Wine growers who put solar panels over their vines lose the room that a tractor needs. They need an overhead robot that hangs under the canopy, travels along and across the bay, and carries a sprayer between the rows. Research vineyards will buy the first machines and mend them with ordinary hand tools. Other tools must be able to replace the sprayer.

Rows stand 3 m apart with foliage 0.6 m thick. The sprayer changes aisles on bare ground beyond the rows' ends. The machine lives outdoors in dust, rain and spray liquid. The order covers one bay of steelwork, without panels or footings.

The maker is a machine builder with metal cutting, forming, welding, machining and assembly. Printing, casting, plastics, coating, electronics and catalogue parts come from outside.

| Item | Target or limit |
|---|---|
| Volume | 20 a year |
| Column centres (given) | 4800 mm along the rows, 6140 mm across |
| Panel frames rest at (given) | 4250 mm above soil |
| Travel in a bay | at least 3.4 m each way |
| Speed along / across / vertical | 1.0 / 0.5 / 0.1 m/s |
| Vertical stroke for later tools | at least 0.85 m |
| Liquid | 100 litres, up to 8 bar |
| Foliage to cover | 0.5 to 2.0 m up, both sides |
| Width in the aisle | 2.3 m spraying, 1.6 m passing |
| Moving mass, tank full | at most 850 kg |
| Parked, gust | 30 m/s |
| Site supply (given) | 48 V dc, 30 A |
| Emergency stop | from the ground, both sides, in every pose |
| Works cost | at most €45,000 |

---

**What the bay asks of the machine**

1. *Load cases.* I allow 650 kg for the dry moving parts and 100 kg for liquid, 750 kg in all. The filled sprayer is 275 kg of that. The cases are a start at full load, a run into the end stops at 1 m/s (½ × 750 × 1² = 375 J), and a 30 m/s gust on the parked machine.

2. *Steelwork.* Posts of 80 x 120 mm stand on the given grid, and their panel beams end at 4250 mm. Cross beams carry hangers for two runways 5100 mm apart. The hangers' feet are bolted to the posts, so the runways cannot splay. Snow and wind on the panels are not in my load cases; posts and beams have to be worked out for them before release, with site values from the buyer.

**Spanning 5.1 m without a heavy beam**

3. *Trussed track.* Two girders, 1424 mm apart, carry the trolley. Take half of the 750 kg at one girder's middle: 3.68 kN × 5.1 m / 4 = 4.7 kN·m. A bare 70 x 80 x 4 mm enclosed track would sag about 50 mm. I weld a 50 x 50 x 2 mm chord above it on short uprights. With 196 mm between centroids the chord carries 24 kN, or 62 MPa on 384 mm² of S235. Bending between the uprights adds at most 1.84 kN × 0.415 m / 5.9 cm³ = 129 MPa, if the track took none of it; both together stay under 235 MPa.

4. *Wheels inside the track.* The lips carry the wheels and also keep them from dropping out. Sixteen 68 mm wheels run on 6201 bearings. If the whole 750 kg sat on one end's four wheels, and the drive tyre there pressed up on the track with 1500 N, each would carry (7360 + 1500) / 4 = 2.2 kN, against a static rating of about 3.1 kN.

5. *A span that varies.* The far truck is welded to the girders. The near one slides 15 mm each way on them, so an uneven runway cannot jam the bridge.

**Grip on wet steel**

6. *Separate drive tyres.* Driving one steel wheel at each end would use a quarter of the weight: 650 × 9.81 / 4 × 0.1 gives only 160 N in the wet. Instead, sprung rockers press polyurethane tyres up against the tracks.

| Axis | Force from the drive | Wet grip at 0.3 | Speed at 3000 rpm |
|---|---|---|---|
| Bridge | 2 × 1.27 × 20 × 0.94 / 0.0675 = 707 N | 2 × 1500 × 0.3 = 900 N | 1.06 m/s |
| Trolley | 1.27 × 30 × 0.74 / 0.05 = 564 N | 2 × 1300 × 0.3 = 780 N | 0.52 m/s |

   The bridge's 700 N gives 750 kg about 0.9 m/s². One shaft drives both trolley tyres, so the trolley cannot skew. All three travel motors are the same 400 W type, which serves the cost.

7. *Stops.* Flags slow the bridge and the trolley before their buffers. The trolley with its tool is about 550 kg of the 750. When it stands at one end of its travel, that end's runway buffer gets (0.88 × 550 + 100) / 2 = 292 J at 1 m/s, and 328 J at the drive's 1.06 m/s. The motor there pushes on with up to 600 N over 188 mm, another 113 J. The girders' 210 mm buffers, rated at 300 J, would be too small for that. The runways' are 360 mm long and take 300 × 360 / 210 = 514 J each at the same 6 kN, against 441 J. They cost 0.30 m of travel.

**A metre of lift under a low roof**

8. *Scissor.* A sliding mast with 1 m of stroke and 0.4 m of overlap would stand up to 3410 mm, through the space for hoist and battery. A two-stage scissor folds to 340 mm between its end pivots.

9. *Belts lift, the scissor guides.* The tool, the lower frame and half the scissor weigh about 335 kg, or 3.3 kN. Through 160:1 the 750 W motor gives 2.39 × 160 × 0.60 / 0.06 = 3.8 kN. On the smallest winding it lifts at 3000 / 160 / 60 × π × 0.105 = 0.103 m/s, where 180:1 would reach only 0.092 m/s. Two 32 kN belts share the load.

10. *Side wind.* The belts are only 250 mm apart and hold the tool upright poorly. Closed 50 x 50 x 2 mm cross ties do that in torsion.

**Reaching both rows, then getting past them**

11. *Folding wings.* A fixed boom wide enough to spray would break the 1.6 m passing limit. Two wings with three heads each fold forward through 90 degrees. Each actuator gives 1500 N × 49 mm = 73 N·m; a 10 m/s wind asks about 10 N·m. Two fixed pods at 2.1 m spray the upper foliage.

12. *Tool frame.* Slotted aluminium profile bolts together without a jig and lets a grower add brackets. Four M12 bolts, two staggered pins and one connector join the tool to the lift; the stagger allows only one way round.

13. *Liquid.* A 100 litre fill feeds eight 0.6 l/min nozzles for 100 / 4.8 = 21 minutes. A loose tank could tear its hoses and spill on someone. In a full-speed run into the stops, two buffers at 6 kN brake 750 kg with 16 m/s². A tank filled to the brim, 143 kg, then lifts one hold-down bar with (143 × 16 × 0.32 − 143 × 9.81 × 0.16) / 0.295 = 1.7 kN, which is 120 N·m at its pads. A 5 mm aluminium bar would bend under less than a sixth of that; 30 x 12 mm of S355 carries it at 240 MPa.

**Power without hanging loops**

14. *Conductor bars.* A cable chain would need its own tray along both axes. Enclosed bars on runway and girder charge a 48 V, 100 Ah battery; the girder's bar also feeds the tractors and carries their CAN bus. The given 48 V cannot fill that battery, so a rainproof charger on the post, between the site's supply and the runway's bar, raises it to 57 V. From 30 A it gives 30 × 48 × 0.92 / 57 = 23 A. The tool cable is tied to the scissor's ties. Hoses and leads enter each wing through a tube bent about its hinge.

**Making it at twenty a year**

- Posts, chords, ties and struts: sawn steel tube, drilled and welded. The bay and the girders are galvanised, so their closed pieces get drain holes; the trolley frame and the scissor are painted.
- Brackets, saddles and rocker plates: laser-cut steel, bent where needed.
- Wings, pods, cabinet and control box: laser-cut 5052 aluminium. Forty wings a year cannot pay for a large mould.
- Tank: rotationally moulded HDPE, which needs only a simple hollow mould.
- Air horns: moulded polypropylene. The shape tapers from round to slit, and 320 a year justify a small tool.
- Shafts, drums, wheels and hubs: turned, with standard keys and bearings.
- Bought: crane track, motors, gearboxes, belts, conductor bars, charger, buffers, pump, valves, sensors.

**Order of assembly**

1. Erect posts, beams and braces; hang the runways; screw the charger to its post.
2. Weld the trolley frame; fit hoist, scissor, lower frame and belts.
3. Fit cross shaft, load bars, hood and control box.
4. Slide the girders, with the far truck's saddles already welded on, over the trolley's wheels, add the far end beam and the near truck, and close the girders with their buffers, whose bolts keep the near truck on.
5. Roll the bridge in, close the runways with buffers, set the pressure springs to 76 mm.
6. Build the tool: frame, tank, pump, cabinet, wings, pods, sensors.
7. Bolt the tool on, plug it in, home the axes, test the stops.

For service, the cabinet fronts come off without the central spine. The trolley's cross shaft draws 42 mm aside to free a tyre.

Robot and bay together come to 1412 kg by summing the pieces. The specification states that sum, since lifting gear is chosen by it.

**Check against the brief**

| Target | Verdict |
|---|---|
| 20 a year | met by the processes above; only the tank and the air horns need moulds |
| Column grid, panel height | met: 4800 x 6140 mm, 4250 mm |
| Travel | met: 3.46 m along and 3.84 m across |
| Speed along, across | met: 1.06 and 0.52 m/s |
| Vertical speed | met: 0.120 m/s at the top, 0.103 m/s on the small winding |
| Stroke | met: 1.0 m between stops, 0.96 m with the limit switch's two cams set 20 mm short of them |
| 100 litres | met: the tank holds about 135 |
| 8 bar | to be tested; it is also the pump's upper limit, so its curve must show 4.8 l/min there, or a stronger pump is needed |
| Foliage cover | to be tested; aimed heads must close the gap between 1.1 and 2.1 m |
| Width | met: 2.06 m spraying, over the spray shields; 1.45 m passing, over the pods |
| Moving mass | not shown yet: I estimate 750 kg, or 785 kg with the tank brimful, against 850 kg; to be weighed |
| Gust, parked | to be tested: I estimate 2.5 kN on the bridge's two locks and 1.9 kN on the trolley's one, each good for 3 kN, and a tool swing of about 0.1 m; the scissor's stress has yet to be worked out |
| Supply | met: the charger on the post takes the given 48 V and draws at most 30 A; the plug takes 32 A, the bars 40 and 60 A |
| Emergency stop | met with the sprayer fitted: a station and a cabinet button on each side of it stay free; the buttons sit at 1400 mm, because a folded wing reaches up to 1280 mm and would cover a lower one; a later tool must bring its own stations |
| Cost | not costed; quotes and hours have to be summed before release; served by bought track, shared motors, sawn tube and flat sheet |
| Dust, rain, spray liquid | open: motors, control box and most sensors are sealed, but the pump, the section valves and the level and pressure sensors need an IP rating, and bare aluminium a test in spray liquid |
| Hand tools | to be tried: screws, nuts and circlips hold the service parts, but keys and pliers must reach them |

Still open:

- The tool cannot rise over a row. Folded, it is about 2 m long and needs that much bare ground to change aisles, which uses much of a single bay. I must ask the buyer whether the plots leave it.
- The bridge's 1200 N peak and the trolley's 1000 N exceed their wet grip, so hard starts in rain will slip. The drives' current limits must come down below 900 N and 780 N. A millimetre of tyre wear costs 8 % of the pressure, until the springs are set to 76 mm again.

design.py (build123d, millimetres) builds the pieces and their assembly, and ends with product, the parts list, where each made piece names the folder of its shop programs. Its other words: bodies: what moves as one, the first standing still; joins: how the copies of a body hold; joints: a tree, each at 0 in the pose drawn; stops: copies that meet at the end of a range; loops: pins that close a linkage; couples: gears, screws, belts and cables; followers: pushed along until they touch; springs: their two ends; cables: drawn only; order: each copy with the way it comes from, and how far; show: about six seconds of the product at work; stands: false if it is held, hung or bolted down; mounted: what a wall, door or bench holds; carries: the load of its use; yearly: how many are made in a year; spec: the ratings, loads, sizes and flows of such a product; drives: what moves each axis; tools: tool points with their payload. Part 1 of 6:

FILE: design.py
"""Overhead vineyard robot: runways, bridge, trolley, scissor lift and air-assisted spray module."""
import math
from collections import defaultdict
from contextlib import contextmanager

from build123d import *


X, Y, Z = Vector(1, 0, 0), Vector(0, 1, 0), Vector(0, 0, 1)
BOTH = (-1, 1)
ON_BASE = (Align.CENTER, Align.CENTER, Align.MIN)
PITCH = {3: 0.5, 4: 0.7, 5: 0.8, 6: 1, 8: 1.25, 10: 1.5, 12: 1.75}
TAP_DRILL = {3: 2.5, 4: 3.3, 5: 4.2, 6: 5, 8: 6.8, 10: 8.5, 12: 10.2}
CLEAR = {3: 3.4, 4: 4.5, 5: 5.5, 6: 6.6, 8: 9, 10: 11, 12: 13.5}
CIRCLIP = {8: (7.6, 0.8), 12: (11.5, 1), 20: (19, 1.2)}  # DIN 471: groove diameter, ring thickness
CIRCLIP_FORM = {8: (3.2, 2.4, 1.5, 1.2, 1.8), 12: (3.3, 3.4, 1.8, 1.7, 3.3), 20: (4, 4, 2.6, 2, 3.6)}  # lug height and width, back, holes, gap
KEY_W, KEY_H, KEY_SEAT, KEYWAY = 8, 7, 4, 3.3  # DIN 6885 A, for shafts of 22 to 30
HUB_KEY, DRUM_KEY, GEAR_KEY = 32, 50, 90
PIPE_THREAD, PIPE_PITCH, PIPE_DRILL = 13.16, 1.337, 11.8  # G1/4
CLINCH = {4: (5.4, 7.9, 2), 5: (6.4, 8.7, 2), 6: (8.75, 11, 4)}  # hole, body and height of self-clinching nuts
ACCESS = {8: 15, 10: 18}  # lets a screw's head through a tube's near wall
GROMMET_HOLE, HOSE_HOLE, PLUG_HOLE, RIVET_HOLE = 40, 20, 18, 9
EDGE_BREAK = 0.3  # on the cut edges of panels that a hand meets
BUTTON_HOLE = 22.3  # IEC 60947-5-1
THIN_NUT = {8: (13, 4), 12: (18, 6), 16: (24, 8)}  # ISO 4035: across flats, height

# Trussed enclosed track, the same for runways and girders
TRACK_L, TRACK_W, TRACK_H, TRACK_T, TRACK_SLOT = 5360, 70, 80, 4, 17  # length
RUNWAY_L = 5870
STOP_BOLTS, STOP_FACE = (45, 80), 100  # each end stop's cross bolts and its buffer's seat, from the track's end
CHORD, TRUSS_GAP, CHORD_WASHER_T, CRUSH_D = 50, 133, 8, 20
TRUSS_H = TRACK_H + TRUSS_GAP + CHORD
WHEEL_D, WHEEL_W, WHEEL_IN = 68, 16, 10
AXLE_UP = TRACK_T + WHEEL_D / 2
CARRIER_T, CARRIER_DROP, FOLLOWER_AT = 12, 25, 41
BUFFER_W, BUFFER_H, BUFFER_L, SLEEVE_L = 56, 60, 210, TRACK_W - 2 * TRACK_T  # 110 of stroke
RUNWAY_BUFFER_L = 360  # 188 of stroke
FLAG_W, FLAG_T, FLAG_OFF, SENSE_GAP = 25, 4, 37, 4  # what the home switches see, beside the tyres' path
RUNWAY_FLAG, RUNWAY_WARNING, GIRDER_FLAG, GIRDER_WARNING = 800, 650, 300, 220  # length, and how far before the buffer it is met
PARK_GAP, STORM_STROKE = 10, 10  # the storm pins engage with the wheels so far from their buffers
RUNWAY_CONDUCTOR, GIRDER_CONDUCTOR, CONDUCTOR_H, CONDUCTOR_OFF, COLLECTOR_H = 4700, 4400, 42, 80, 103
RUNWAY_FEED_X, FEED_BOX_L = 1285, 130
CONDUCTOR_HANG, OUTRIGGER = 135, 36
RUNWAY_HANGERS, GIRDER_HANGERS = [960 * k for k in range(-2, 3)], [870 * k - 375 for k in range(-2, 3)]
GIRDER_CONDUCTOR_OFF, BRACKET_T = 420, 4

# Steelwork of one bay
SPAN = 5100
RUNWAY_Y, RUNWAY_Z, RUNWAY_END = 1280, 2827, 1605
BAY_Y = RUNWAY_Y - SPAN / 2
RUNWAY_X = RUNWAY_END - RUNWAY_L / 2
RUNWAY_CHORD_L = RUNWAY_L - 30
POST_X, BAY = 1395, 4800  # one bay of the canopy, without its solar panels
POST_W, POST_D, POST_OFF, POST_TOP = 80, 120, 520, 4140
FOOT, FOOT_T = 220, 12
JOINT_W, JOINT_L, JOINT_T, JOINT_BOLT = 120, 220, 10, 80
BEAM, BEAM_Z, TIE_Z, PIPE = 80, 3670, 3640, 60
BEAM_L = SPAN + 2 * POST_OFF - POST_D - 2 * JOINT_T
TIE_L = BAY - POST_W - 2 * JOINT_T
PANEL_BEAM = 100
HANGER_IN, HANGER_HEEL, HANGER_FOOT_H = 30, 46, 60  # clear of the control box when the trolley runs into its buffers
HANGER_FOOT_L = HANGER_HEEL + HANGER_IN + POST_OFF - POST_D / 2 - JOINT_T  # runs on to the post, which keeps the hanger from splaying
HANGER_Z = RUNWAY_Z + TRUSS_H + JOINT_T + HANGER_FOOT_H
HANGER_FOOT_Z = HANGER_Z - HANGER_FOOT_H / 2
HANGER_L = BEAM_Z - BEAM / 2 - JOINT_T - HANGER_Z
BRACE_Z, BRACE_REACH, LUG_EYE = 3400, 2260, 75
BRACE_RISE = BRACE_Z - FOOT_T - LUG_EYE
STAY_EYE = 50
BRACE_L = round(math.hypot(BRACE_REACH, BRACE_RISE)) - 2 * (STAY_EYE + JOINT_T)
DIAGONAL_D, DIAGONAL_Z, DIAGONAL_OFF = 48, (350, 3300), 30
DIAGONAL_REACH = BAY - POST_W - 2 * LUG_EYE
DIAGONAL_L = round(math.hypot(DIAGONAL_REACH, DIAGONAL_Z[1] - DIAGONAL_Z[0])) - 2 * (STAY_EYE + JOINT_T)
CHARGER_W, CHARGER_H, CHARGER_T, CHARGER_Z = 140, 260, 90, 1300  # on the outer face of the post beside the supply
CHARGER_GLAND, CHARGER_EARS = (50, 30), [(0, s * (CHARGER_H / 2 + 12)) for s in BOTH]

# Bridge
GAUGE = 1424
SADDLE_T, SADDLE_BOLT, SADDLE_SWITCH = 10, 55, 62
STORM_NOSE = SADDLE_T + CARRIER_DROP - FLAG_T - SENSE_GAP
STIRRUP_T, STIRRUP_FROM, STIRRUP_TO, STIRRUP_PLAY = 4, -45, 125, 1
SPAN_FLOAT = 15  # the girders slide so far each way in the near truck's stirrups
GIRDER_Z = RUNWAY_Z - CARRIER_DROP - SADDLE_T - STIRRUP_PLAY - TRACK_H
GIRDER_CHORD_L, GIRDER_PITCH = 4550, 830
END_BEAM_L, END_BEAM_WALL = 1580, 4
TRACTOR_X, TRACTOR_W, TRACTOR_H, TRACTOR_T, TRACTOR_BACK = 190, 270, 220, 8, 50
TRACTOR_PEEPS = [(27, -73), (49, -154)]
TRACTOR_EARS = [(s * (TRACTOR_W / 2 + 16), z) for s in BOTH for z in (-60, -210)]
TRACTOR_TYRE, TROLLEY_TYRE, TYRE_W, HUB_D = 135, 100, 40, 50
TYRE_GIVE = 1.5  # under its spring
TRACTOR_AXLE, TRACTOR_TIP = TYRE_GIVE - TRACTOR_TYRE / 2, -TRACTOR_BACK - TYRE_W / 2
TRACTOR_DRIVE_Z = -185
TRACTOR_CONVERTER = (-90, -105)
SHAFT_D, HOIST_SHAFT_D = 25, 30
COLLECTOR_BOLTS, COLLECTOR_FOOT = [(s * 40, 0) for s in BOTH], 5

# Every drive wheel rides on a rocker, which a spring of 32 N/mm presses with 800 N; a nut sets it and lets it off.
# A tractor's tyre bears with 1500 N and a trolley's with 1300 N, and a millimetre of wear costs 8 % of that.
ROCKER, ROCKER_RANGE = 110, [-1.2, 1.5]  # from the pivot to the axle
SPRING_WIRE, SPRING_D, SPRING_COILS, SPRING_FREE, SPRING_FITTED = 4.5, 27, 11, 101, 76
SPRING_HOLE, SPRING_GAP, SPRING_WASHER_T = 15, 19, 3
SPRING_LUG_L, SPRING_LUG_T, SPRING_OUT = 49, 8, CONDUCTOR_OFF - TRACTOR_BACK
BUSH_FLANGE = 1.5
ROCKER_BOSS_L = 2 * (SPRING_OUT - BUSH_FLANGE)
ROCKER_GRIP = TRACTOR_T + 2 * SPRING_OUT + 0.3

# Bought drives
MOTOR_400 = dict(frame=60, pilot=50, circle=70, shaft=14, stub=30, stator=85, screw=5)
MOTOR_750 = dict(frame=80, pilot=70, circle=90, shaft=19, stub=35, stator=100, screw=6)
BRAKE_L, ENCODER_L, MOTOR_FLANGE = 40, 30, 8
PLANET_L, PLANET_CIRCLE, PLANET_RATIO = 100, 70, 20
TRAVEL_WORM = dict(centres=50, width=92, radius=60, top=84, reach=90, circle=85, bore=SHAFT_D, motor=MOTOR_400)
HOIST_WORM = dict(centres=75, width=127, radius=87, top=119, reach=165, circle=110, bore=HOIST_SHAFT_D, motor=MOTOR_750)
TRAVEL_RATIO, HOIST_RATIO = 30, 160
TRAVEL_BEARING = dict(bore=SHAFT_D, bolts=75, screw=8, length=95, width=60, foot=8, height=16)
HOIST_BEARING = dict(bore=HOIST_SHAFT_D, bolts=85, screw=10, length=112, width=70, foot=9, height=18)

# Trolley
LOAD_BAR, LOAD_BAR_L, LOAD_BAR_WALL, WHEELBASE = 60, 950, 4, 830
LOAD_BAR_Z = GIRDER_Z - CARRIER_DROP - LOAD_BAR / 2
CROSS_SHAFT_Z = GIRDER_Z + TYRE_GIVE - TROLLEY_TYRE / 2
CROSS_SHAFT_L, CROSS_SHAFT_LEAD = GAUGE + TYRE_W, 0.5
CROSS_SHAFT_KEYS = [(z, HUB_KEY) for z in (-GAUGE / 2, 264, GAUGE / 2)]
SWING_T, SWING_GAP, SWING_PLAY, SWING_SPRING = 8, 2, 0.1, 80  # the swing arms and what carries them
SWING_FACE = LOAD_BAR / 2 + 2 * SWING_T + SWING_GAP + SWING_PLAY
SHOULDER_L = SWING_T + SWING_GAP + 2 * SWING_PLAY  # ISO 7379: 10, up to 0.25 over
SWING_SPRING_IN = SWING_FACE + SPRING_LUG_L - SPRING_OUT
SPACER_L = SWING_FACE + 2 - TYRE_W / 2
TRAVEL_SWITCH_Y = 150
LOCK_IN, LOCK_Y, LOCK_PLATE_W, LOCK_EYE_T, LOCK_EYE_D = 66, 240, 44, 6, 18  # the trolley's storm lock, inside the rear girder
LOCK_EYE_Z = STORM_NOSE - CARRIER_DROP + SENSE_GAP
WHEEL_WINDOW, LOAD_BAR_BORE = (TYRE_W + 4, TROLLEY_TYRE + 14, 6), 36
COLLECTOR_Y = -220
COLLECTOR_Z = GIRDER_Z + TRUSS_H - CONDUCTOR_HANG - COLLECTOR_H
FRAME_L, FRAME_W, FRAME_H, FLANGE, WEB = 1650, 660, 80, 40, 4
TOP_END_L, CAP_T = 734, 3
DECK_Z = 2430
STRUT_CAP_T, STRUT_BOLT = 10, 18
STRUT_L = LOAD_BAR_Z - LOAD_BAR / 2 - DECK_Z - 2 * STRUT_CAP_T
TOWER, TOWER_X, TOWER_Y = 40, 300, 378
TOWER_GAP = 2 * TOWER_X - TOWER
HOOD_FOOT, HOOD_TOP, HOOD_W, HOOD_H, HOOD_Z = 1356, 770, 800, 498, 2432
HOOD_SLOPE = math.hypot((HOOD_FOOT - HOOD_TOP) / 2, HOOD_H)
HOOD_SCREWS = [(s * TOWER_X, z) for s in BOTH for z in (90, 440)]
HOOD_EDGE_SCREWS, HOOD_EDGE_IN = (60, 290, 520), 18
HOOD_PORT = (300, 150)
SKIN = 2  # covers and panels
BOX_W, BOX_L, BOX_H, BOX_Y, BOX_Z = 680, 896, 262, -50, 2980
BOX_POST, GASKET_T, LID_GAP, CHASSIS_T = 20, 6, 4, 5  # the gasket, soft closed-cell EPDM foam, is squeezed by a third
BOX_LAND = SKIN + BOX_POST  # the level rim that the gasket lies on
BOX_RAIL_L = BOX_W - 2 * BOX_LAND
BOX_RIM_X, BOX_RIM_Y = BOX_W / 2 - SKIN - BOX_POST / 2, (BOX_L - BOX_POST) / 2
BOX_CORNERS = [(i * BOX_RIM_X, j * BOX_RIM_Y) for i in BOTH for j in BOTH]
LID_PITCH, LID_SEAL_T = 160, 1  # each screw of the lid has a bonded seal, a spacer and a clinch nut
LAND_NUTS = [(s * BOX_RIM_X, LID_PITCH * (k + 0.5)) for s in BOTH for k in range(-3, 3)]
BOX_RAIL_NUTS = [(LID_PITCH * (k + 0.5), BOX_POST / 2) for k in range(-2, 2)]
LID_SCREWS = LAND_NUTS + [(x, s * BOX_RIM_Y) for s in BOTH for x, _ in BOX_RAIL_NUTS]
BOX_END_SCREWS = (30, 120, 210)
HATCH_AT, HATCH_L, HATCH_H, HATCH_RIM = (40, 115), 560, 156, 12
HATCH_SCREWS = [(118 * k, s * (HATCH_H / 2 - HATCH_RIM)) for k in range(-2, 3) for s in BOTH] + [(s * (HATCH_L / 2 - HATCH_RIM), 0) for s in BOTH]
ISOLATOR_AT, ANTENNA_AT, ANTENNA_HOLE = (-200, 212), (120, 222), 16  # in the far end
BOX_BEAM_L = 888
BOX_BEAM_Y = TOWER_Y + TOWER / 2 - BOX_BEAM_L / 2
BOX_PORT_Y, BREATHER_X, BREATHER_D = 22, 200, 12
BOX_PORTS = {  # each seal's hole in the floor, its place along x, and the diameter and place of each lead in it
    "Motor seal": (GROMMET_HOLE, -150, [(10, (8, 0)), (10, (-8, 0)), (5, (0, -11))]),
    "Signal seal": (GROMMET_HOLE, 0, [(5, (i * 6.5, -j * 6.5)) for j in BOTH for i in BOTH] + [(5, (0, 0))]),
    "Power seal": (50, 100, [(18, (-11, 0)), (15, (12, 0))])}
CHASSIS_SCREWS = [(s * TOWER_X, y) for s in BOTH for y in (-400, -35)]
BATTERY_Y, BATTERY_FEET = 240, [(i * TOWER_X, j * 130) for i in BOTH for j in BOTH]
BOX_SCREWS = CHASSIS_SCREWS + [(x, BATTERY_Y + y) for x, y in BATTERY_FEET]
MODULES = {  # length, width and height of each cased unit
    "Servo drive": (130, 80, 45), "Computer": (150, 110, 60), "Converter": (130, 80, 40), "Radio": (80, 60, 30),
    "Safety relay": (90, 45, 75), "Contactor": (70, 50, 70), "Main breaker": (80, 45, 60), "Tractor converter": (50, 40, 24),
    "Fused terminals": (200, 50, 50), "Actuator driver": (200, 70, 36), "Network switch": (120, 60, 30), "Board case": (160, 160, 64)}
BOX_LAYOUT = [("Servo drive", -190, -80), ("Servo drive", -190, -200), ("Computer", -190, -345), ("Converter", 0, -360),
              ("Radio", 200, -370), ("Safety relay", 200, -270), ("Contactor", 200, -170), ("Main breaker", 200, -70),
              ("Fused terminals", 17, -80), ("Contactor", -40, -275), ("Contactor", 80, -275)]
EAR, EAR_T = 14, 4
BOARD_L, BOARD_W, BOARD_T, STANDOFF = 120, 80, 1.6, 10
BOARD_HOLES = [(i * (BOARD_L / 2 - 5), j * (BOARD_W / 2 - 5)) for i in BOTH for j in BOTH]
BOARD_SUPPLY, BOARD_SENSORS, BOARD_BUS = (-44, 30), (-24, -30), (34, -30)
BOARD_OUTPUTS = [(18 * k - 20, 30) for k in range(4)]
BOX_BOARD = (0, -190)
CASE_FLOOR, CASE_BOARD_UP, CASE_LID_T, GLAND_Z, GLAND_L = 6, 20, 6, 46, 16  # the module's board in its sealed case
CASE_GLANDS, CASE_SCREWS = [19 * k for k in range(-3, 4)], [(i * 73, j * 73) for i in BOTH for j in BOTH]
HOIST_X, HOIST_Z, CHEEK_Y, CHEEK_T, HOIST_SHAFT_L = 90, 2500, 168, 10, 416
DRUM_Y, DRUM_D, DRUM_W, WOUND_D, BELT_W, BELT_T = 125, 90, 42, 120, 30, 3  # three dead wraps at the lowest
DRUM_HUB = 16
HOIST_SHAFT_KEYS = [(-DRUM_Y - DRUM_HUB / 2, DRUM_KEY), (0, GEAR_KEY), (DRUM_Y + DRUM_HUB / 2, DRUM_KEY)]
SLACK_SWITCH = (WOUND_D / 2 + 18, -48)  # looks past the taut belt; a slack one bellies into its beam
LIMIT_SCREWS, LIMIT_STAND, LIMIT_L = [(0, s * 45) for s in BOTH], 36, 60  # the geared limit switch
LIMIT_SHOULDER = HOIST_SHAFT_L / 2 - CHEEK_Y - CHEEK_T - LIMIT_STAND

# Scissor lift
ARM_SPAN, ARM_RISE, ARM_H, ARM_W, ARM_END, TIE_AT = 1550, 220, 60, 30, 28, 420
ARM_L = math.hypot(ARM_SPAN, ARM_RISE)
ARM_TIE, ARM_TIE_WALL = 50, 2  # the cross ties are the torsion tubes that hold the tool upright in a side wind
PIVOT_D, BOSS_D, BOSS_L, BUSH_D, BUSH_L, BOSS_GAP = 20, 30, 36, 23, 30, 0.5
PIVOT_GROUND = PIVOT_D - 0.05  # f7 once it is plated
ROLLER_Y = FRAME_W / 2 - WEB - BOSS_L / 2
OUTER_Y = ROLLER_Y - BOSS_L - BOSS_GAP
INNER_Y = OUTER_Y - BOSS_L - BOSS_GAP
PIN_GRIP = 2 * BOSS_L + BOSS_GAP + 0.3
KEEPER_T, KEEPER_SCREW = 6, 36
ROLLER_D, COLLAR_D = 70.5, 40
TOP_PIVOT_Z = DECK_Z - FRAME_H / 2
LOW_PIVOT_Z = TOP_PIVOT_Z - 2 * ARM_RISE
TOOL_Z = LOW_PIVOT_Z - FRAME_H / 2
LIFT_UP, LIFT_DOWN, STOP_T = 100, 900, 12  # this tall tool stands on the soil after 255 down; the rest is for short tools
LIFT_STOP_X = round(math.sqrt(ARM_L**2 - (ARM_RISE + LIFT_DOWN / 2) ** 2) - ARM_SPAN / 2 - ROLLER_D / 2, 1)
LIFT_BEAM, LIFT_BEAM_Z = 50, TOOL_Z + 2 * WEB + 2  # both cross members clear the channels' bends
WEDGE_R, WEDGE_ANGLE, WEDGE_L, BELT_TAIL, BELT_LIVE = 14, 15, 85, 170, 185  # from the centre of the wedge's heel
SOCKET_TOP, SOCKET_FOOT, SOCKET_ROD, SOCKET_STAND = 75, 55, 110, 20
WEDGE_UP = LIFT_BEAM + SOCKET_STAND + SOCKET_FOOT
BELT_X = HOIST_X + WOUND_D / 2
PEDESTAL_Y, PAD_H = 100, 20
PEDESTAL_L = DECK_Z - LIFT_UP - PAD_H - LIFT_BEAM_Z - TOWER
TOOL_BOLT_X, TOOL_BOLT_Y = 500, 308
TOOL_PIN, TOOL_PIN_X = 22, {-1: 0, 1: -100}  # staggered, so that a tool fits one way round only

# Module frame, of slot 8 profile
BAR, SLOT_LIP, SLOT_DEEP = 40, 4.5, 11
SIDE_Y = 265
FACE_Y = SIDE_Y + BAR / 2
REAR_X, MIDDLE_X, CABINET_X, MAST_X = -550, 20, 550, 935
BACK_X, FRONT_X = CABINET_X - BAR / 2, MAST_X + BAR / 2
BASE_Z, REAR_BASE_Z, ROOF_Z, MAST_TOP = 335, 410, 1845, 2250
ANGLE_T, ANGLE_FROM, ANGLE_TO = 8, -590, 880
UPRIGHT_TOP = TOOL_Z - ANGLE_T
RAIL_L = 2 * SIDE_Y - BAR
TANK_RAILS, PUMP_RAIL, CABINET_RAILS = (430, 1115), 390, (640, 920)  # heights of the side rails
LOW_RAIL, ACTUATOR_Z, BAND_Z, TOP_RAIL = BASE_Z + BAR / 2, 780, 1080, ROOF_Z - BAR / 2
REAR_RAILS = (480, 1160)
SPINE_FROM, SPINE_TO, SPINE_PLATE_T, SPINE_ROW = 295, 1900, 4, 42
SHIM_T, FRONT_TUCK = 2.5, 10  # each front panel tucks behind the spine
SKID_L, SKIDS_X = 1320, (-370, 805)
KEEL_FROM = SKIDS_X[0] - BAR / 2
REAR_VALANCE = [(-528, UPRIGHT_TOP), (-528, 1710), (-300, 1710, 200), (-130, 1864, 120), (-2, 1864), (-2, UPRIGHT_TOP)]
FRONT_VALANCE = [(42, UPRIGHT_TOP), (42, 1860), (95, 1860, 40), (275, 1690, 300), (660, 1690, 400), (875, 1835), (875, UPRIGHT_TOP)]
WEB_Z = 1490
WEB_WAVE = [(-570, 160), (-530, 160), (-305, 37), (-250, 37), (0, 160), (40, 160), (383, 35), (420, 35), (BACK_X - 1, 80)]
WEB_SCREWS = [(x, WEB_Z + s * 120) for x in (REAR_X, MIDDLE_X) for s in BOTH] + [(CABINET_X, WEB_Z)]
WAISTS, WAIST_L, WAIST_H = (-275, 403), 44, 66
GUSSET = [(-610, 465), (-400, 465), (-400, 490), (-490, 575), (-610, 575)]
GUSSET_SCREWS = [(REAR_X, 505), (REAR_X, 555)]
SIDE_SCREWS = [(x, z) for x in (CABINET_X, MAST_X) for z in (440, 1130, 1630)]
FRONT_SCREWS = (400, 1250, 1510, 1790)
BAND_H, BAND_T, BAND_SCREWS = 136, 3, (-42, 42)
CATCH_Z = (750, 845)
BACK_SCREWS = [(s * SIDE_Y, z) for s in BOTH for z in (470, 1180, 1720)]
ROOF_SCREWS = [(x, s * 190) for x in (CABINET_X, MAST_X) for s in BOTH]
STOP_BUTTON = (850, 1400)  # on both sides, above the folded wings
STOP_BOX_Z, STOP_BOX, STOP_BOX_H, STOP_BOX_EAR = 820, 68, 53, 44  # on both middle uprights, where no wing reaches
STOP_BOX_GLAND = (20, 28)
BUTTON_H, LEVER_H = 32, 30  # together 6 less than the room behind a folded wing
HOSE_PORT, HOSE_PORT_D = (648, 1110), 44
LOOP_Z = 1300  # where the wings' hoses and leads are tied up in the cabinet
GUIDE_D, GUIDE_R, GUIDE_FROM, GUIDE_TURN, GUIDE_TAIL = 32, 100, 190, 90, 50  # the hose guide curves about the wing's hinge
DEPTH_Y, DEPTH_Z, DEPTH_SCREW = 72, 1605, 36
BACK_PORT, BACK_BOARD, BACK_DRIVER, BACK_SWITCH = (0, 495), (0, 1520), (0, 1290), (0, 1680)
BACK_PORT_SIZE, SOCKET_EARS = (290, 70), [(i * 16, j * 41.5) for i in BOTH for j in BOTH]
ROOF_PORT, ROOF_LINES = (890, 150), {9: (-8, 5), 5: (8, 5), 6: (0, -10)}  # where a line of each diameter passes
SOCKET_AT, SOCKET_CUTOUT, SOCKET_H, PLUG_H = (680, 0), (35, 65), 28, 80  # housing size 10 B of EN 175301-801
TANK_L, TANK_W, TANK_H, TANK_R, TANK_WALL, NECK_D, NECK_H, FILLER_D = 500, 480, 635, 90, 5, 200, 70, 160
SUMP, SUMP_H, OUTLET_D, SEAL_T, TANK_FLOOR_T = 140, 30, 24, 2, 5
SUMP_PORTS, LEVEL_PORT = [(10, s * 34) for s in BOTH], (-35, 0)
TANK_X = (REAR_X + MIDDLE_X) / 2
TANK_Z = TANK_RAILS[0] + BAR / 2 + TANK_FLOOR_T
HOLD_BAR_X, HOLD_BAR_T, TANK_PAD_Y = 135, 12, 125
PUMP_X, PUMP_FLOOR_T = (MIDDLE_X + CABINET_X) / 2, 3
FLOOR_SCREWS = [(i * 190, j * SIDE_Y) for i in BOTH for j in BOTH]
PUMP_AT, PUMP_FEET = (-60, 60), [(i * 45, j * 40) for i in BOTH for j in BOTH]
PUMP_INLET, PUMP_OUTLET = (-62, -115, 60), (52, -115, 60)
MANIFOLD_AT, MANIFOLD_L, MANIFOLD_W, MANIFOLD_H = (110, 0), 240, 50, 40
MANIFOLD_PORTS, MANIFOLD_BOLTS = (-84, -28, 28, 84), [(-17, -56), (17, 56)]
VALVE_OUTLETS = (18, 6, -6, -18)

# Wings, pods and spray heads; outlines are (distance from the middle, height)
CASE_D = 170
CASE_IN = CASE_D - 2 * SKIN
WING_X, WING_ROOT, WING_TIP, WING_FOOT, WING_TOP = 710, 292, 935, 345, 1280
WING_SHOULDER, WING_KNEE = 515, 835
WING_SILL_L, WING_SILL_SCREWS = 620, (400, 860)
WING_SLOT = [(400, 1130), (490, 1130), (815, 805), (815, 425)]
VENTS, VENT_FIRST, VENT_PITCH, VENT_FOOT, VENT_TOP = 6, 392, 48, 500, 780  # the first clears the spar
HINGE_X, HINGE_Y, HINGE_LUGS, LUG_T, HINGE_PLATE_T = 740, 325, (590, 960), 6, 8
WING_LUGS = [z + 1.5 * LUG_T + 2 for z in HINGE_LUGS]
HINGE_PLAY = 1.5  # along the pin, for welded lugs that stray by 1.4 at worst; the wing's weight keeps it on its bushes
SPAR_T, SPAR_FROM, SPAR_TO = 6, 560, 1000
HINGE_SCREWS = [(x, z) for x in (770, 850) for z in CABINET_RAILS]
HINGE_PIN_L = WING_LUGS[1] + LUG_T / 2 + HINGE_PLAY - HINGE_LUGS[0]
CRANK, ACTUATOR_L, FORK_GAP = 49, 207, 36
CRANK_X, CRANK_Y = HINGE_X - CRANK, HINGE_Y - CRANK
ANCHOR_Y, ANCHOR_T, ANCHOR_BOLT = CRANK_Y - ACTUATOR_L, 4, 110
CLEVIS_GRIP = FORK_GAP + 2 * LUG_T + 0.8
POD_IN, POD_OUT, POD_FOOT, POD_TOP, POD_KNEE, POD_HEEL = 283, 718, 2005, 2290, 2150, 619
POD_SLOT_Z, POD_BOLTS, POD_PORT_Z = 2103, (340, 660), 2215
POD_RIM, POD_RIM_T, POD_SCREW_IN = 20, 6, 12  # the left pod's front is screwed on
POD_SCREWS = [(POD_IN + POD_SCREW_IN, z) for z in (2050, 2145, 2240)] + [(y, POD_TOP - POD_SCREW_IN) for y in range(365, 640, 90)] + [
    (POD_OUT - POD_SCREW_IN, z) for z in (2172, 2212, 2252)]
HEADS = {  # the clamp's place, the aim above level, and the turn of its lever
    -1: [(466, 1130, 30, -90), (781, 839, 30, -90), (815, 557, 0, 15)],
    1: [(540, 1080, 30, -90), (785, 835, 30, -90), (815, 625, 0, 170)]}
POD_HEADS = {-1: (457, POD_SLOT_Z, -20, 160), 1: (521, POD_SLOT_Z, -20, 35)}
HEAD_T, HEAD_WEB, HEAD_L, HORN_AT, FAN, FAN_L = 3, 63, 204, 68, 60, 38
HORN_SCREWS, HORN_FLANGE = [(i * 25, j * 25) for i in BOTH for j in BOTH], 3
HORN_ROWS = [(0, 0, 29, 28.5), (30, -1, 28, 25.5), (70, -4, 26, 19), (110, -8, 23, 11)]  # height, lean, half width, half depth
NOZZLE_UP, NOZZLE_BRIDGE_W, NOZZLE_BRIDGE_L = 160, 64, 120

# Sensors
SHELF_Z, SHELF_T, SHELF_SCREWS = 2240, 6, (-200, 0, 200)
CAMERA_X, CAMERA_Z, CAMERA_TOP, CAMERA_D, LENS_DROP = 1130, 1938, 129, 165, 55
STEM_L = SHELF_Z - CAMERA_Z - CAMERA_TOP
LIDAR_X, LIDAR_D, LIDAR_MOUNT_L = 1020, 103, 118
STEM_CIRCLE, LIDAR_CIRCLE = 72, 84
LIDAR_VENTS = [(z, turn) for z in (64, 92) for turn in (-42, -18)]


# ---------------------------------------------------------------- features

def on(origin, z=Z, x=None):
    """A place, by its origin, its z axis and its x axis."""
    z = Vector(z).normalized()
    return Location(Plane(origin, x_dir=(X if abs(z.X) < 0.01 else Y) if x is None else x, z_dir=z))


def datum(corner):
    """A sketch plane on which frame coordinates can be used: that corner becomes the piece's origin."""
    return Plane((-corner[0], -corner[1], 0))


def circle_of(diameter, count=4, start=45):
    turns = [math.radians(start + 360 * k / count) for k in range(count)]
    return [(diameter / 2 * math.cos(a), diameter / 2 * math.sin(a)) for a in turns]


def outline(corners, r=0, mode=Mode.ADD):
    """A polygon; a third number rounds that corner, and r rounds the others."""
    face = Face(Wire.make_polygon([c[:2] for c in corners]))
    for corner in corners:
        if radius := corner[2] if len(corner) > 2 else r:
            face = face.fillet_2d(radius, [face.vertices().sort_by_distance((*corner[:2], 0))[0]])
    add(face, mode=mode)


def panel(x0, x1, y0, y1, r=2, mode=Mode.ADD):
    outline([(x0, y0), (x1, y0), (x1, y1), (x0, y1)], r, mode)


def window(x0, x1, y0, y1, r=3):
    panel(x0, x1, y0, y1, r, Mode.SUBTRACT)


def holes(d, centres):
    with Locations(*centres):
        Circle(d / 2, mode=Mode.SUBTRACT)


def slot(path, width):
    for a, b in zip(path, path[1:]):
        run = Vector(b) - Vector(a)
        with Locations(Vector(a) + run / 2):
            SlotCenterToCenter(run.length, width, rotation=math.degrees(math.atan2(run.Y, run.X)), mode=Mode.SUBTRACT)


def strip(path, t, r):
    """The section of a sheet t thick, bent along a centre line with inside radius r."""
    path = [Vector(p) for p in path]
    lefts = [Z.cross(b - a).normalized() for a, b in zip(path, path[1:])]
    corners = []
    for s in BOTH:
        side = [(path[0] + lefts[0] * s * t / 2, 0)]
        for p, u, v in zip(path[1:], lefts, lefts[1:]):
            side.append((p + (u + v) / (1 + u.dot(v)) * s * t / 2, r if u.cross(v).Z * s > 0 else r + t))
        side.append((path[-1] + lefts[-1] * s * t / 2, 0))
        corners += [(p.X, p.Y, radius) for p, radius in side[::s]]
    outline(corners)


def flange(a, b, height, t):
    """Folds a flange up from the sheet's edge a to b; its outer face lies 2 t to the right of that edge."""
    run = Vector(b) - Vector(a)
    with BuildSketch(Plane(Vector(a), x_dir=run.cross(Z), z_dir=-run)) as section:
        strip([(-1, t / 2), (1.5 * t, t / 2), (1.5 * t, height)], t, t)
    extrude(section.sketch, amount=-run.length)


def box_tube(w, h, wall, length):
    """Hollow section along z, centred on the origin."""
    with BuildSketch() as section:
        RectangleRounded(w, h, 1.5 * wall)
        RectangleRounded(w - 2 * wall, h - 2 * wall, wall / 2, mode=Mode.SUBTRACT)
    extrude(section.sketch, amount=length / 2, both=True)


def round_tube(d, wall, length):
    Cylinder(d / 2, length)
    Cylinder(d / 2 - wall, length, mode=Mode.SUBTRACT)


def rod(d, start, length, along=Z, mode=Mode.ADD):
    with Locations(on(start, along)):
        Cylinder(d / 2, length, align=ON_BASE, mode=mode)


def bore(d, start, depth, along=Z):
    rod(d, start, depth, along, Mode.SUBTRACT)


def block(x0, x1, y0, y1, z0, z1, r=0, mode=Mode.ADD):
    with BuildSketch(Plane.XY.offset(z0)) as base:
        panel(x0, x1, y0, y1, r)
    extrude(base.sketch, amount=z1 - z0, mode=mode)


def cross_holes(d, along, centres, reach=140):
    with Locations(*[on(c, along) for c in centres]):
        Cylinder(d / 2, reach, mode=Mode.SUBTRACT)


def stations(*distances):
    return [(0, 0, z) for z in distances]


def tapped(d, start, depth, along=Z):
    """A blind thread, drilled three pitches deeper."""
    bore(d, start, depth, along)
    bore(TAP_DRILL[d], start, depth + 3 * PITCH[d], along)


def turned(profile, mode=Mode.ADD):
    """Revolves (radius, z) corners about z."""
    with BuildSketch(Plane.XZ) as half:
        outline(profile)
    revolve(half.sketch, Axis.Z, mode=mode)


def ring(outside, inside, z0, z1, edge=0.0):
    a, b = inside / 2, outside / 2
    if edge:
        turned([(a, z0 + edge), (a + edge, z0), (b - edge, z0), (b, z0 + edge), (b, z1 - edge), (b - edge, z1), (a + edge, z1), (a, z1 - edge)])
    else:
        turned([(a, z0), (b, z0), (b, z1), (a, z1)])


def hexagon(across, z0, z1, mode=Mode.ADD):
    with BuildSketch(Plane.XY.offset(z0)) as base:
        RegularPolygon(across / 2, 6, major_radius=False)
    extrude(base.sketch, amount=z1 - z0, mode=mode)


def keyway(d, z0, z1):
    block(0, d / 2 + KEYWAY, -KEY_W / 2, KEY_W / 2, z0, z1, mode=Mode.SUBTRACT)


def key_seats(d, keys):
    with BuildSketch(Plane((d / 2, 0, 0), x_dir=Z, z_dir=X)) as seats:
        for z, length in keys:
            with Locations((z, 0)):
                SlotOverall(length, KEY_W)
    extrude(seats.sketch, amount=-KEY_SEAT, mode=Mode.SUBTRACT)


def profile_section(cells):
    """Outline, voids and screw ports of a slot 8 profile that is one or two cells wide."""
    half, under, floor = BAR / 2, BAR / 2 - SLOT_LIP, BAR / 2 - SLOT_DEEP
    lip = [(4, half), (4, under), (10, under), (10, floor + 2.8), (7.2, floor)]
    groove = lip + [(-u, v) for u, v in lip[::-1]]
    corner = [(2 - half, half), (-half, half - 2)]
    void = [(-11.8, 11.8), (-11.8, 18.2), (-17.2, 18.2), (-18.2, 17.2), (-18.2, 11.8)]
    ports = [BAR * (k - (cells - 1) / 2) for k in range(cells)]
    rim, voids = [], []
    for (c, s), row in zip([(1, 0), (0, 1), (-1, 0), (0, -1)], [ports[::-1], ports[:1], ports, ports[-1:]]):
        for x in row:
            rim += [(x + c * u - s * v, s * u + c * v) for u, v in groove]
        rim += [(row[-1] + c * u - s * v, s * u + c * v) for u, v in corner]
        voids.append([(row[-1] + c * u - s * v, s * u + c * v) for u, v in void])
    if cells == 2:
        middle = [(8, -18), (8, -11), (13, -6), (13, 6), (8, 11), (8, 18)]
        voids.append(middle + [(-u, -v) for u, v in middle])
    return rim, voids, [(x, 0) for x in ports]


def profile(length, cells=1):
    rim, voids, ports = profile_section(cells)
    with BuildSketch() as section:
        outline(rim)
        for void in voids:
            outline(void, mode=Mode.SUBTRACT)
        holes(TAP_DRILL[8], ports)
    extrude(section.sketch, amount=length)


def joint_holes(along, centres):
    """M8 holes through a profile; the lips are opened so that a head seats on the slot's floor."""
    cross_holes(CLEAR[8], along, centres, BAR)
    cross_holes(14, along, [Vector(c) + along * s * BAR / 2 for c in centres for s in BOTH], 12)


# ---------------------------------------------------------------- steelwork

def make_post():
    length = POST_TOP - FOOT_T
    middle = FOOT_T + length / 2
    with BuildPart() as post:
        box_tube(POST_W, POST_D, 3, length)
        cross_holes(CLEAR[12], Y, stations(*[z + s * JOINT_BOLT - middle for z in (HANGER_FOOT_Z, BEAM_Z) for s in BOTH]))
        cross_holes(CLEAR[12], X, stations(*[TIE_Z + s * JOINT_BOLT - middle for s in BOTH]))
        cross_holes(RIVET_HOLE, Y, [(0, POST_D / 2, CHARGER_Z + y - middle) for _, y in CHARGER_EARS], 10)  # for the charger; one drawing serves all four posts
    return post.part


def make_foot_plate():
    with BuildPart() as plate:
        with BuildSketch():
            RectangleRounded(FOOT, FOOT, 10)
            holes(18, circle_of(240))  # M16 ground anchors
            holes(20, [(22, 0)])  # zinc drain
        extrude(amount=FOOT_T)
    return plate.part


def make_joint_plate():
    with BuildPart() as plate:
        with BuildSketch():
            RectangleRounded(JOINT_W, JOINT_L, 8)
            holes(CLEAR[12], [(0, s * JOINT_BOLT) for s in BOTH])
            holes(20, [(0, 0)])  # zinc drain
        extrude(amount=JOINT_T)
    return plate.part


def make_backing_plate():
    with BuildPart() as plate:
        with BuildSketch():
            RectangleRounded(POST_W, 2 * JOINT_BOLT + 40, 8)
            holes(CLEAR[12], [(0, s * JOINT_BOLT) for s in BOTH])
        extrude(amount=JOINT_T)
    return plate.part


def make_cross_beam():
    with BuildPart() as beam:
        box_tube(BEAM, BEAM, 4, BEAM_L)
        cross_holes(CLEAR[12], Y, stations(*[i * (SPAN / 2 - HANGER_IN) + j * JOINT_BOLT for i in BOTH for j in BOTH]))
    return beam.part


def make_tie_tube():
    with BuildPart() as tie:
        round_tube(PIPE, 2, TIE_L)
    return tie.part


def make_panel_beam():
    with BuildPart() as beam:
        box_tube(PANEL_BEAM, PANEL_BEAM, 3, BAY + 400)
        cross_holes(CLEAR[12], Y, stations(*[i * BAY / 2 + j * JOINT_BOLT for i in BOTH for j in BOTH]))
    return beam.part


def make_brace():
    with BuildPart() as brace:
        round_tube(PIPE, 2.5, BRACE_L)
    return brace.part


def make_diagonal():
    with BuildPart() as diagonal:
        round_tube(DIAGONAL_D, 2, DIAGONAL_L)
    return diagonal.part


def make_stay_cap():
    with BuildPart() as cap:
        with BuildSketch():
            RectangleRounded(PIPE + 8, PIPE + 8, 30)
            holes(10, [(s * 15, 0) for s in BOTH])  # zinc drains
        extrude(amount=JOINT_T)
    return cap.part


def make_stay_eye():
    with BuildPart() as eye:
        with BuildSketch():
            outline([(0, -28), (STAY_EYE + 25, -25, 20), (STAY_EYE + 25, 25, 20), (0, 28)])
            holes(CLEAR[12], [(STAY_EYE, 0)])
        extrude(amount=JOINT_T / 2, both=True)
    return eye.part


def make_brace_lug():
    with BuildPart() as lug:
        with BuildSketch():
            outline([(-70, 0), (70, 0), (30, LUG_EYE + 30, 15), (-30, LUG_EYE + 30, 15)])
            holes(CLEAR[12], [(0, LUG_EYE)])
        extrude(amount=JOINT_T)
    return lug.part


def make_hanger():
    with BuildPart() as hanger:
        box_tube(BEAM, BEAM, 4, HANGER_L)
        bore(12, (0, BEAM / 2, 20 - HANGER_L / 2), 10, -Y)  # zinc drain
    return hanger.part


def make_hanger_foot():
    with BuildPart() as foot:
        box_tube(BEAM, HANGER_FOOT_H, 4, HANGER_FOOT_L)
    return foot.part


def make_runway_chord():
    with BuildPart() as chord:
        box_tube(CHORD, CHORD, 3, RUNWAY_CHORD_L)
        cross_holes(CRUSH_D, Y, stations(*[x - RUNWAY_X + s * JOINT_BOLT for x in (POST_X, POST_X - BAY) for s in BOTH]))
    return chord.part


def make_crush_sleeve():
    with BuildPart() as sleeve:
        round_tube(CRUSH_D, 3, CHORD)
    return sleeve.part


def make_chord_washer():
    with BuildPart() as washer:
        with BuildSketch():
            RectangleRounded(CHORD - 2, CHORD - 2, 4)
            holes(CLEAR[12], [(0, 0)])
        extrude(amount=CHORD_WASHER_T)
    return washer.part


def make_girder_chord():
    with BuildPart() as chord:
        box_tube(CHORD, CHORD, 2, GIRDER_CHORD_L)
    return chord.part


def make_truss_upright():
    with BuildPart() as upright:
        box_tube(CHORD, 40, 3, TRUSS_GAP)
        for s in BOTH:
            bore(10, (CHORD / 2, 0, s * (TRUSS_GAP / 2 - 18)), 10, -X)  # zinc drains
    return upright.part


def make_home_flag():
    with BuildPart() as flag:
        with BuildSketch():
            RectangleRounded(GIRDER_FLAG, FLAG_W, 3)
        extrude(amount=FLAG_T)
    return flag.part


def make_runway_flag():
    """Its +x points to the runway's end."""
    with BuildPart() as flag:
        with BuildSketch():
            RectangleRounded(RUNWAY_FLAG, FLAG_W, 3)
            with Locations((RUNWAY_WARNING - RUNWAY_FLAG / 2 + 2 * SADDLE_SWITCH - PARK_GAP, 0)):
                SlotOverall(18, 12, mode=Mode.SUBTRACT)  # takes the storm pin
        extrude(amount=FLAG_T)
    return flag.part


def outrigger(reach):
    """Lies across a chord, and carries the conductor bar that far beside it."""
    box_tube(OUTRIGGER, OUTRIGGER, 2, reach + 120)
    bore(CLEAR[8], (0, 0, reach / 2 + 30), OUTRIGGER, -Y)
    bore(ACCESS[8], (0, 0, reach / 2 + 30), OUTRIGGER, Y)


def make_runway_outrigger():
    with BuildPart() as arm:
        outrigger(CONDUCTOR_OFF)
    return arm.part


def make_girder_outrigger():
    with BuildPart() as arm:
        outrigger(GIRDER_CONDUCTOR_OFF)
    return arm.part


# ---------------------------------------------------------------- running gear and bridge

def make_wheel_carrier():
    """Its origin lies in the track's underside, below the axle."""
    with BuildPart() as carrier:
        with BuildSketch():
            outline([(-40, -CARRIER_DROP), (52, -CARRIER_DROP), (52, -4), (26, -4, 3), (26, AXLE_UP + 24, 22),
                     (-26, AXLE_UP + 24, 22), (-26, -4, 3), (-40, -4)])
            holes(16, [(0, AXLE_UP)])
        extrude(amount=CARRIER_T / 2, both=True)
        bore(6, (FOLLOWER_AT, 0, 0), CARRIER_DROP, -Y)
        bore(6, (0, AXLE_UP, 0), 24, Y)  # locks the axle
    return carrier.part


def make_wheel_axle():
    """Pressed into its carrier up to the collar."""
    seat, end, face = WHEEL_IN + WHEEL_W - 10, WHEEL_IN + WHEEL_W, CARRIER_T / 2
    groove, thick = CIRCLIP[12]
    half = [(8.015, seat - 1), (7.5, seat), (6, seat), (6, end), (groove / 2, end), (groove / 2, end + thick + 0.1),
            (6, end + thick + 0.1), (6, end + 2.2), (5.5, end + 2.7), (0, end + 2.7)]
    collar = [(8.015, face), (10, face), (10, face + 3), (8.015, face + 3)]
    with BuildPart() as axle:
        turned([(r, -z) for r, z in half[::-1]] + collar + half)
    return axle.part


def make_track_wheel():
    r, seat = WHEEL_D / 2, 15.99  # N7, for a 6201 bearing
    with BuildPart() as wheel:
        turned([(13.5, 0), (r - 1, 0), (r, 1), (r, WHEEL_W - 1), (r - 1, WHEEL_W), (seat + 0.5, WHEEL_W), (seat, WHEEL_W - 0.5),
                (seat, WHEEL_W - 10), (13.5, WHEEL_W - 10)])
    return wheel.part


def make_saddle():
    with BuildPart() as saddle:
        with BuildSketch():
            panel(-84, 84, STIRRUP_FROM - 14, STIRRUP_TO + 4, 8)
            holes(CLEAR[12], [(s * SADDLE_BOLT, CONDUCTOR_OFF) for s in BOTH])
            holes(12, [(SADDLE_SWITCH, -FLAG_OFF)])  # home switch
            holes(20, [(-SADDLE_SWITCH, -FLAG_OFF)])  # storm pin
        extrude(amount=SADDLE_T)
    return saddle.part


def make_stirrup():
    """Hangs under a saddle and carries a girder's end; the end stop's bolts stand in its windows and keep it on."""
    wall, floor = (TRACK_W + STIRRUP_PLAY + STIRRUP_T) / 2, -TRACK_H - STIRRUP_PLAY
    with BuildPart() as stirrup:
        with BuildSketch(Plane.XZ.offset(-STIRRUP_TO)):
            strip([(-wall, 0), (-wall, floor - STIRRUP_T / 2), (wall, floor - STIRRUP_T / 2), (wall, 0)], STIRRUP_T, STIRRUP_T)
        extrude(amount=STIRRUP_TO - STIRRUP_FROM)
        with BuildSketch(Plane.YZ):
            with Locations(((TRACK_L - SPAN - sum(STOP_BOLTS)) / 2, floor + AXLE_UP)):
                RectangleRounded(STOP_BOLTS[1] - STOP_BOLTS[0] + HEX[12][0] + 2 * SPAN_FLOAT, 30, 6)
        extrude(amount=TRACK_W, both=True, mode=Mode.SUBTRACT)
    return stirrup.part


def make_end_beam():
    with BuildPart() as beam:
        box_tube(CHORD, CHORD, END_BEAM_WALL, END_BEAM_L)
        cross_holes(CRUSH_D, Y, stations(TRACTOR_X + ROCKER, *[i * GAUGE / 2 + j * SADDLE_BOLT for i in BOTH for j in BOTH]))
        cross_holes(BOSS_D, X, stations(TRACTOR_X - ROCKER))
        cross_holes(RIVET_HOLE, Y, [(0, CHORD / 2, z) for z, _ in COLLECTOR_BOLTS], 10)
    return beam.part


def make_rocker_boss():
    with BuildPart() as boss:
        ring(BOSS_D - 0.1, BUSH_D, -ROCKER_BOSS_L / 2, ROCKER_BOSS_L / 2, 0.5)
    return boss.part


def make_rocker_pin():
    with BuildPart() as pin:
        headed_pin(PIVOT_D, BOSS_D, ROCKER_GRIP)
    return pin.part


def make_spring_lug():
    with BuildPart() as lug:
        with BuildSketch():
            panel(-SPRING_OUT, SPRING_LUG_L - SPRING_OUT, -18, 18, 1)
            holes(SPRING_HOLE, [(0, 0)])
        extrude(amount=SPRING_LUG_T)
    return lug.part


def make_pressure_spring():
    with BuildPart() as spring:
        ring(SPRING_D, SPRING_D - 2 * SPRING_WIRE, 0, SPRING_FITTED)
    return spring.part


def module_ears(name, x=0, y=0):
    return [(x + s * (MODULES[name][0] + EAR) / 2, y) for s in BOTH]


def make_tractor_plate():
    """Its origin is level with the runway's underside."""
    with BuildPart() as plate:
        with BuildSketch():
            panel(-TRACTOR_W / 2 - 28, TRACTOR_W / 2 + 28, -CARRIER_DROP - TRACTOR_H, CARRIER_DROP, 6)
            holes(50.4, [(0, TRACTOR_AXLE)])
            holes(CLEAR[6], [(x, TRACTOR_AXLE + z) for x, z in circle_of(PLANET_CIRCLE)])
            holes(PIVOT_D, [(-ROCKER, 0)])
            holes(6, TRACTOR_EARS)
            holes(4, module_ears("Servo drive", 0, TRACTOR_DRIVE_Z) + module_ears("Tractor converter", *TRACTOR_CONVERTER))
        extrude(amount=TRACTOR_T)
    return plate.part

def make_tractor_cover():
    side = [(TRACTOR_W / 2 + 28, SKIN / 2), ((TRACTOR_W - SKIN) / 2, SKIN / 2), ((TRACTOR_W - SKIN) / 2, 90)]
    with BuildPart() as cover:
        with BuildSketch(Plane.XZ.offset(CARRIER_DROP)):
            strip(side + [(-x, z) for x, z in side[::-1]], SKIN, SKIN)
        extrude(amount=TRACTOR_H)
        cross_holes(CLEAR[6], Z, TRACTOR_EARS, 10)
        cross_holes(14, Z, TRACTOR_PEEPS, 200)
    return cover.part


def make_drive_hub():
    a, b = SHAFT_D / 2 + 0.01, HUB_D / 2
    with BuildPart() as hub:
        turned([(a, 0.5), (a + 0.5, 0), (b, 0), (b, TYRE_W - 1), (b - 1, TYRE_W), (a + 0.5, TYRE_W), (a, TYRE_W - 0.5)])
        keyway(SHAFT_D, 0, TYRE_W)
    return hub.part


def make_hub_spacer():
    with BuildPart() as spacer:
        ring(30, SHAFT_D + 0.2, 0, SPACER_L, 0.5)
    return spacer.part


# ---------------------------------------------------------------- trolley

def bearing_ears(b):
    return [(s * b["bolts"] / 2, 0) for s in BOTH]


def make_load_bar():
    up = CROSS_SHAFT_Z - LOAD_BAR_Z
    with BuildPart() as bar:
        box_tube(LOAD_BAR, LOAD_BAR, LOAD_BAR_WALL, LOAD_BAR_L)
        with BuildSketch(Plane.XZ):
            RectangleRounded(*WHEEL_WINDOW)
        extrude(amount=LOAD_BAR, both=True, mode=Mode.SUBTRACT)
        cross_holes(LOAD_BAR_BORE, X, [(0, up, 0)])  # the wheel's screw goes in through the outer wall
        cross_holes(CLEAR[10], X, [(LOAD_BAR / 2, up, s * ROCKER) for s in BOTH], 12)
        for centre in stations(*[i * FRAME_W / 2 + j * STRUT_BOLT for i in BOTH for j in BOTH]):
            bore(CLEAR[10], centre, LOAD_BAR, -Y)
            bore(ACCESS[10], centre, LOAD_BAR, Y)
    return bar.part


def make_pivot_pad():
    """Gives a swing arm's shoulder screw its thread."""
    with BuildPart() as pad:
        with BuildSketch():
            RectangleRounded(44, 32, 4)
            holes(10, [(0, 0)])
        extrude(amount=SWING_T)
    return pad.part


def make_swing_arm():
    """Carries a bearing of the cross shaft; the pivot lies at -x, the spring at +x."""
    side = [(-ROCKER - 18, 17, 12), (-30, 26, 20), (30, 26, 20), (56, 15, 20), (SWING_SPRING + 24, 15, 4)]
    with BuildPart() as arm:
        with BuildSketch():
            outline([(x, -y, r) for x, y, r in side] + side[::-1])
            holes(34, [(0, 0)])
            holes(8, bearing_ears(TRAVEL_BEARING))
            holes(14, [(-ROCKER, 0)])
        extrude(amount=SWING_T / 2, both=True)
    return arm.part


def make_spring_shelf():
    """Lies on a load bar, with x pointing inward; carries the swing arm's spring and a home switch."""
    with BuildPart() as shelf:
        with BuildSketch():
            near, far, tip = SWING_SPRING - 18, TRAVEL_SWITCH_Y + 18, SWING_SPRING_IN + 18
            outline([(0, near), (tip, near), (tip, SWING_SPRING + 18), (FLAG_OFF + 16, far), (0, far)], 4)
            holes(SPRING_HOLE, [(SWING_SPRING_IN, SWING_SPRING)])
            holes(12, [(FLAG_OFF, TRAVEL_SWITCH_Y)])
        extrude(amount=SWING_T / 2, both=True)
    return shelf.part


def make_lock_bracket():
    """Lies on the rear load bar, with x pointing inward; the trolley's storm lock screws into it."""
    half = LOCK_PLATE_W / 2
    with BuildPart() as bracket:
        with BuildSketch():
            panel(-LOCK_IN, half, -half, half, 4)
            holes(20, [(0, 0)])
        extrude(amount=SWING_T)
    return bracket.part


def make_lock_eye():
    """Stands out from the wall of the rear girder's track, which lies at +y, and takes the parked trolley's storm pin."""
    half, root = LOCK_PLATE_W / 2, LOCK_IN - TRACK_W / 2
    with BuildPart() as eye:
        with BuildSketch():
            outline([(-half, root), (-half, -half, 12), (half, -half, 12), (half, root)])
            holes(LOCK_EYE_D, [(0, 0)])
        extrude(amount=LOCK_EYE_T)
    return eye.part


def make_torque_arm():
    """The travel gearbox rides on the cross shaft, and swings with it about the swing arms' axis."""
    with BuildPart() as arm:
        with BuildSketch():
            outline([(-46, -46, 16), (46, -46, 16), (ROCKER + 18, -14, 12), (ROCKER + 18, 14, 12), (46, 46, 16), (-46, 46, 16)])
            holes(44, [(0, 0)])
            holes(CLEAR[8], circle_of(TRAVEL_WORM["circle"]))
            holes(14, [(ROCKER, 0)])
        extrude(amount=SWING_T)
    return arm.part


def make_collector_bracket():
    """Reaches from the load bar, at -y, up under the collector."""
    top, low = -BRACKET_T / 2, LOAD_BAR_Z + 18 - COLLECTOR_Z
    with BuildPart() as bracket:
        with BuildSketch(Plane.YZ):
            strip([(LOAD_BAR / 2 - GIRDER_CONDUCTOR_OFF, low), (-100, low), (-35, top), (20, top)], BRACKET_T, BRACKET_T)
        extrude(amount=52, both=True)
        cross_holes(CLEAR[6], Z, COLLECTOR_BOLTS, 12)
    return bracket.part


def make_strut():
    with BuildPart() as strut:
        box_tube(50, 80, 2, STRUT_L)
    return strut.part


def make_strut_cap():
    with BuildPart() as cap:
        with BuildSketch():
            RectangleRounded(58, 88, 6)
            holes(10, [(0, s * STRUT_BOLT) for s in BOTH])
        extrude(amount=STRUT_CAP_T)
    return cap.part


def channel():
    """The back lies on y = 0, the flanges point to +y."""
    with BuildSketch() as section:
        wall = (FRAME_H - WEB) / 2
        strip([(-wall, FLANGE), (-wall, WEB / 2), (wall, WEB / 2), (wall, FLANGE)], WEB, WEB)
    extrude(section.sketch, amount=FRAME_L / 2, both=True)
    cross_holes(PIVOT_D + 1, Y, stations(-ARM_SPAN / 2, ARM_SPAN / 2))  # the shafts go in here
    cross_holes(CLEAR[8], X, [(0, FRAME_W / 2 - ROLLER_Y, s * ARM_SPAN / 2) for s in BOTH])


def make_top_channel():
    with BuildPart() as side:
        channel()
    return side.part


def lower_channel(pin):
    inset = FRAME_W / 2 - TOOL_BOLT_Y
    channel()
    cross_holes(CLEAR[12], X, [(-FRAME_H / 2, inset, s * TOOL_BOLT_X) for s in BOTH], 12)
    cross_holes(TOOL_PIN, X, [(-FRAME_H / 2, inset, pin)], 12)


def make_lower_channel():
    with BuildPart() as side:
        lower_channel(TOOL_PIN_X[-1])
    return side.part


def make_left_lower_channel():
    with BuildPart() as side:
        lower_channel(TOOL_PIN_X[1])
    return side.part


def make_top_end_tube():
    with BuildPart() as tube:
        box_tube(FLANGE, FRAME_H, 2, TOP_END_L)
        bore(6, (0, FRAME_H / 2, 0), 6, -Y)  # vent
    return tube.part


def make_lower_end_tube():
    with BuildPart() as tube:
        box_tube(FLANGE, FRAME_H, 2, FRAME_W - 2 * CAP_T)
        bore(6, (0, FRAME_H / 2, 0), 6, -Y)  # vent
    return tube.part


def make_tube_cap():
    with BuildPart() as cap:
        with BuildSketch():
            RectangleRounded(FLANGE - 1, FRAME_H - 1, 3)
        extrude(amount=CAP_T)
    return cap.part


def make_deck_tube():
    with BuildPart() as tube:
        box_tube(TOWER, TOWER, 3, 2 * TOWER_Y + TOWER)
    return tube.part


def make_tower_post():
    length = BOX_Z - DECK_Z - 2 * TOWER
    middle = (BOX_Z + DECK_Z) / 2
    with BuildPart() as post:
        box_tube(TOWER, TOWER, 2, length)
        cross_holes(RIVET_HOLE, Y, [(0, TOWER / 2, HOOD_Z + z - middle) for x, z in HOOD_SCREWS if x > 0], 10)
    return post.part


def make_box_beam():
    with BuildPart() as beam:
        box_tube(TOWER, TOWER, 2, BOX_BEAM_L)
        cross_holes(RIVET_HOLE, Y, [(0, TOWER / 2, BOX_Y + y - BOX_BEAM_Y) for x, y in BOX_SCREWS if x > 0], 10)
    return beam.part


def make_hoist_cheek():
    half, foot = TOWER_GAP / 2, DECK_Z - HOIST_Z + 5
    with BuildPart() as cheek:
        with BuildSketch():
            outline([(-half - HOIST_X, foot), (half - HOIST_X, foot), (half - HOIST_X, foot + 30), (55, 55, 20), (-55, 55, 20),
                     (-half - HOIST_X, foot + 30)])
            holes(44, [(0, 0)])
            holes(10, bearing_ears(HOIST_BEARING))
            holes(12, [SLACK_SWITCH])
            holes(4, LIMIT_SCREWS)
            holes(CLEAR[8], circle_of(HOIST_WORM["circle"]))
        extrude(amount=CHEEK_T)
    return cheek.part


def make_travel_plate():
    half = TOWER_Y + TOWER / 2 - 12
    with BuildPart() as plate:
        with BuildSketch():
            side = [(60, -55, 20), (ROCKER + 20, -20, 20), (half, -20, 3), (half, 20, 3), (ROCKER + 20, 20, 20), (60, 55, 20)]
            outline(side + [(-y, -z, r) for y, z, r in side])
            holes(44, [(0, 0)])
            holes(24, circle_of(TRAVEL_WORM["circle"]))  # room for the heads on the torque arm
            holes(10, [(ROCKER, 0)])
        extrude(amount=SWING_T)
    return plate.part


def make_cross_shaft():
    with BuildPart() as shaft:
        Cylinder(SHAFT_D / 2, CROSS_SHAFT_L)
        chamfer(shaft.edges().filter_by(GeomType.CIRCLE), CROSS_SHAFT_LEAD)
        key_seats(SHAFT_D, CROSS_SHAFT_KEYS)
        for s in BOTH:
            tapped(8, (0, 0, s * CROSS_SHAFT_L / 2), 20, Z * -s)
    return shaft.part


def make_hoist_shaft():
    with BuildPart() as shaft:
        Cylinder(HOIST_SHAFT_D / 2, HOIST_SHAFT_L)
        chamfer(shaft.edges().filter_by(GeomType.CIRCLE), 1)
        key_seats(HOIST_SHAFT_D, HOIST_SHAFT_KEYS)
        tapped(8, (0, 0, HOIST_SHAFT_L / 2), 18, -Z)  # drives the limit switch
    return shaft.part


def make_drum():
    a, core, rim, half = HOIST_SHAFT_D / 2 + 0.01, DRUM_D / 2, 68, DRUM_W / 2
    end = half + DRUM_HUB
    with BuildPart() as drum:
        turned([(a, -half), (rim, -half), (rim, 4 - half), (core, 4 - half), (core, half - 4), (rim, half - 4), (rim, half), (28, half),
                (28, end - 1), (27, end), (a + 1, end), (a, end - 1)])
        keyway(HOIST_SHAFT_D, -half, end)
        bore(8, (-28, 0, half + DRUM_HUB / 2), 20, X)
        tapped(4, (-core, 0, 0), 11, X)  # anchors the belt
    return drum.part
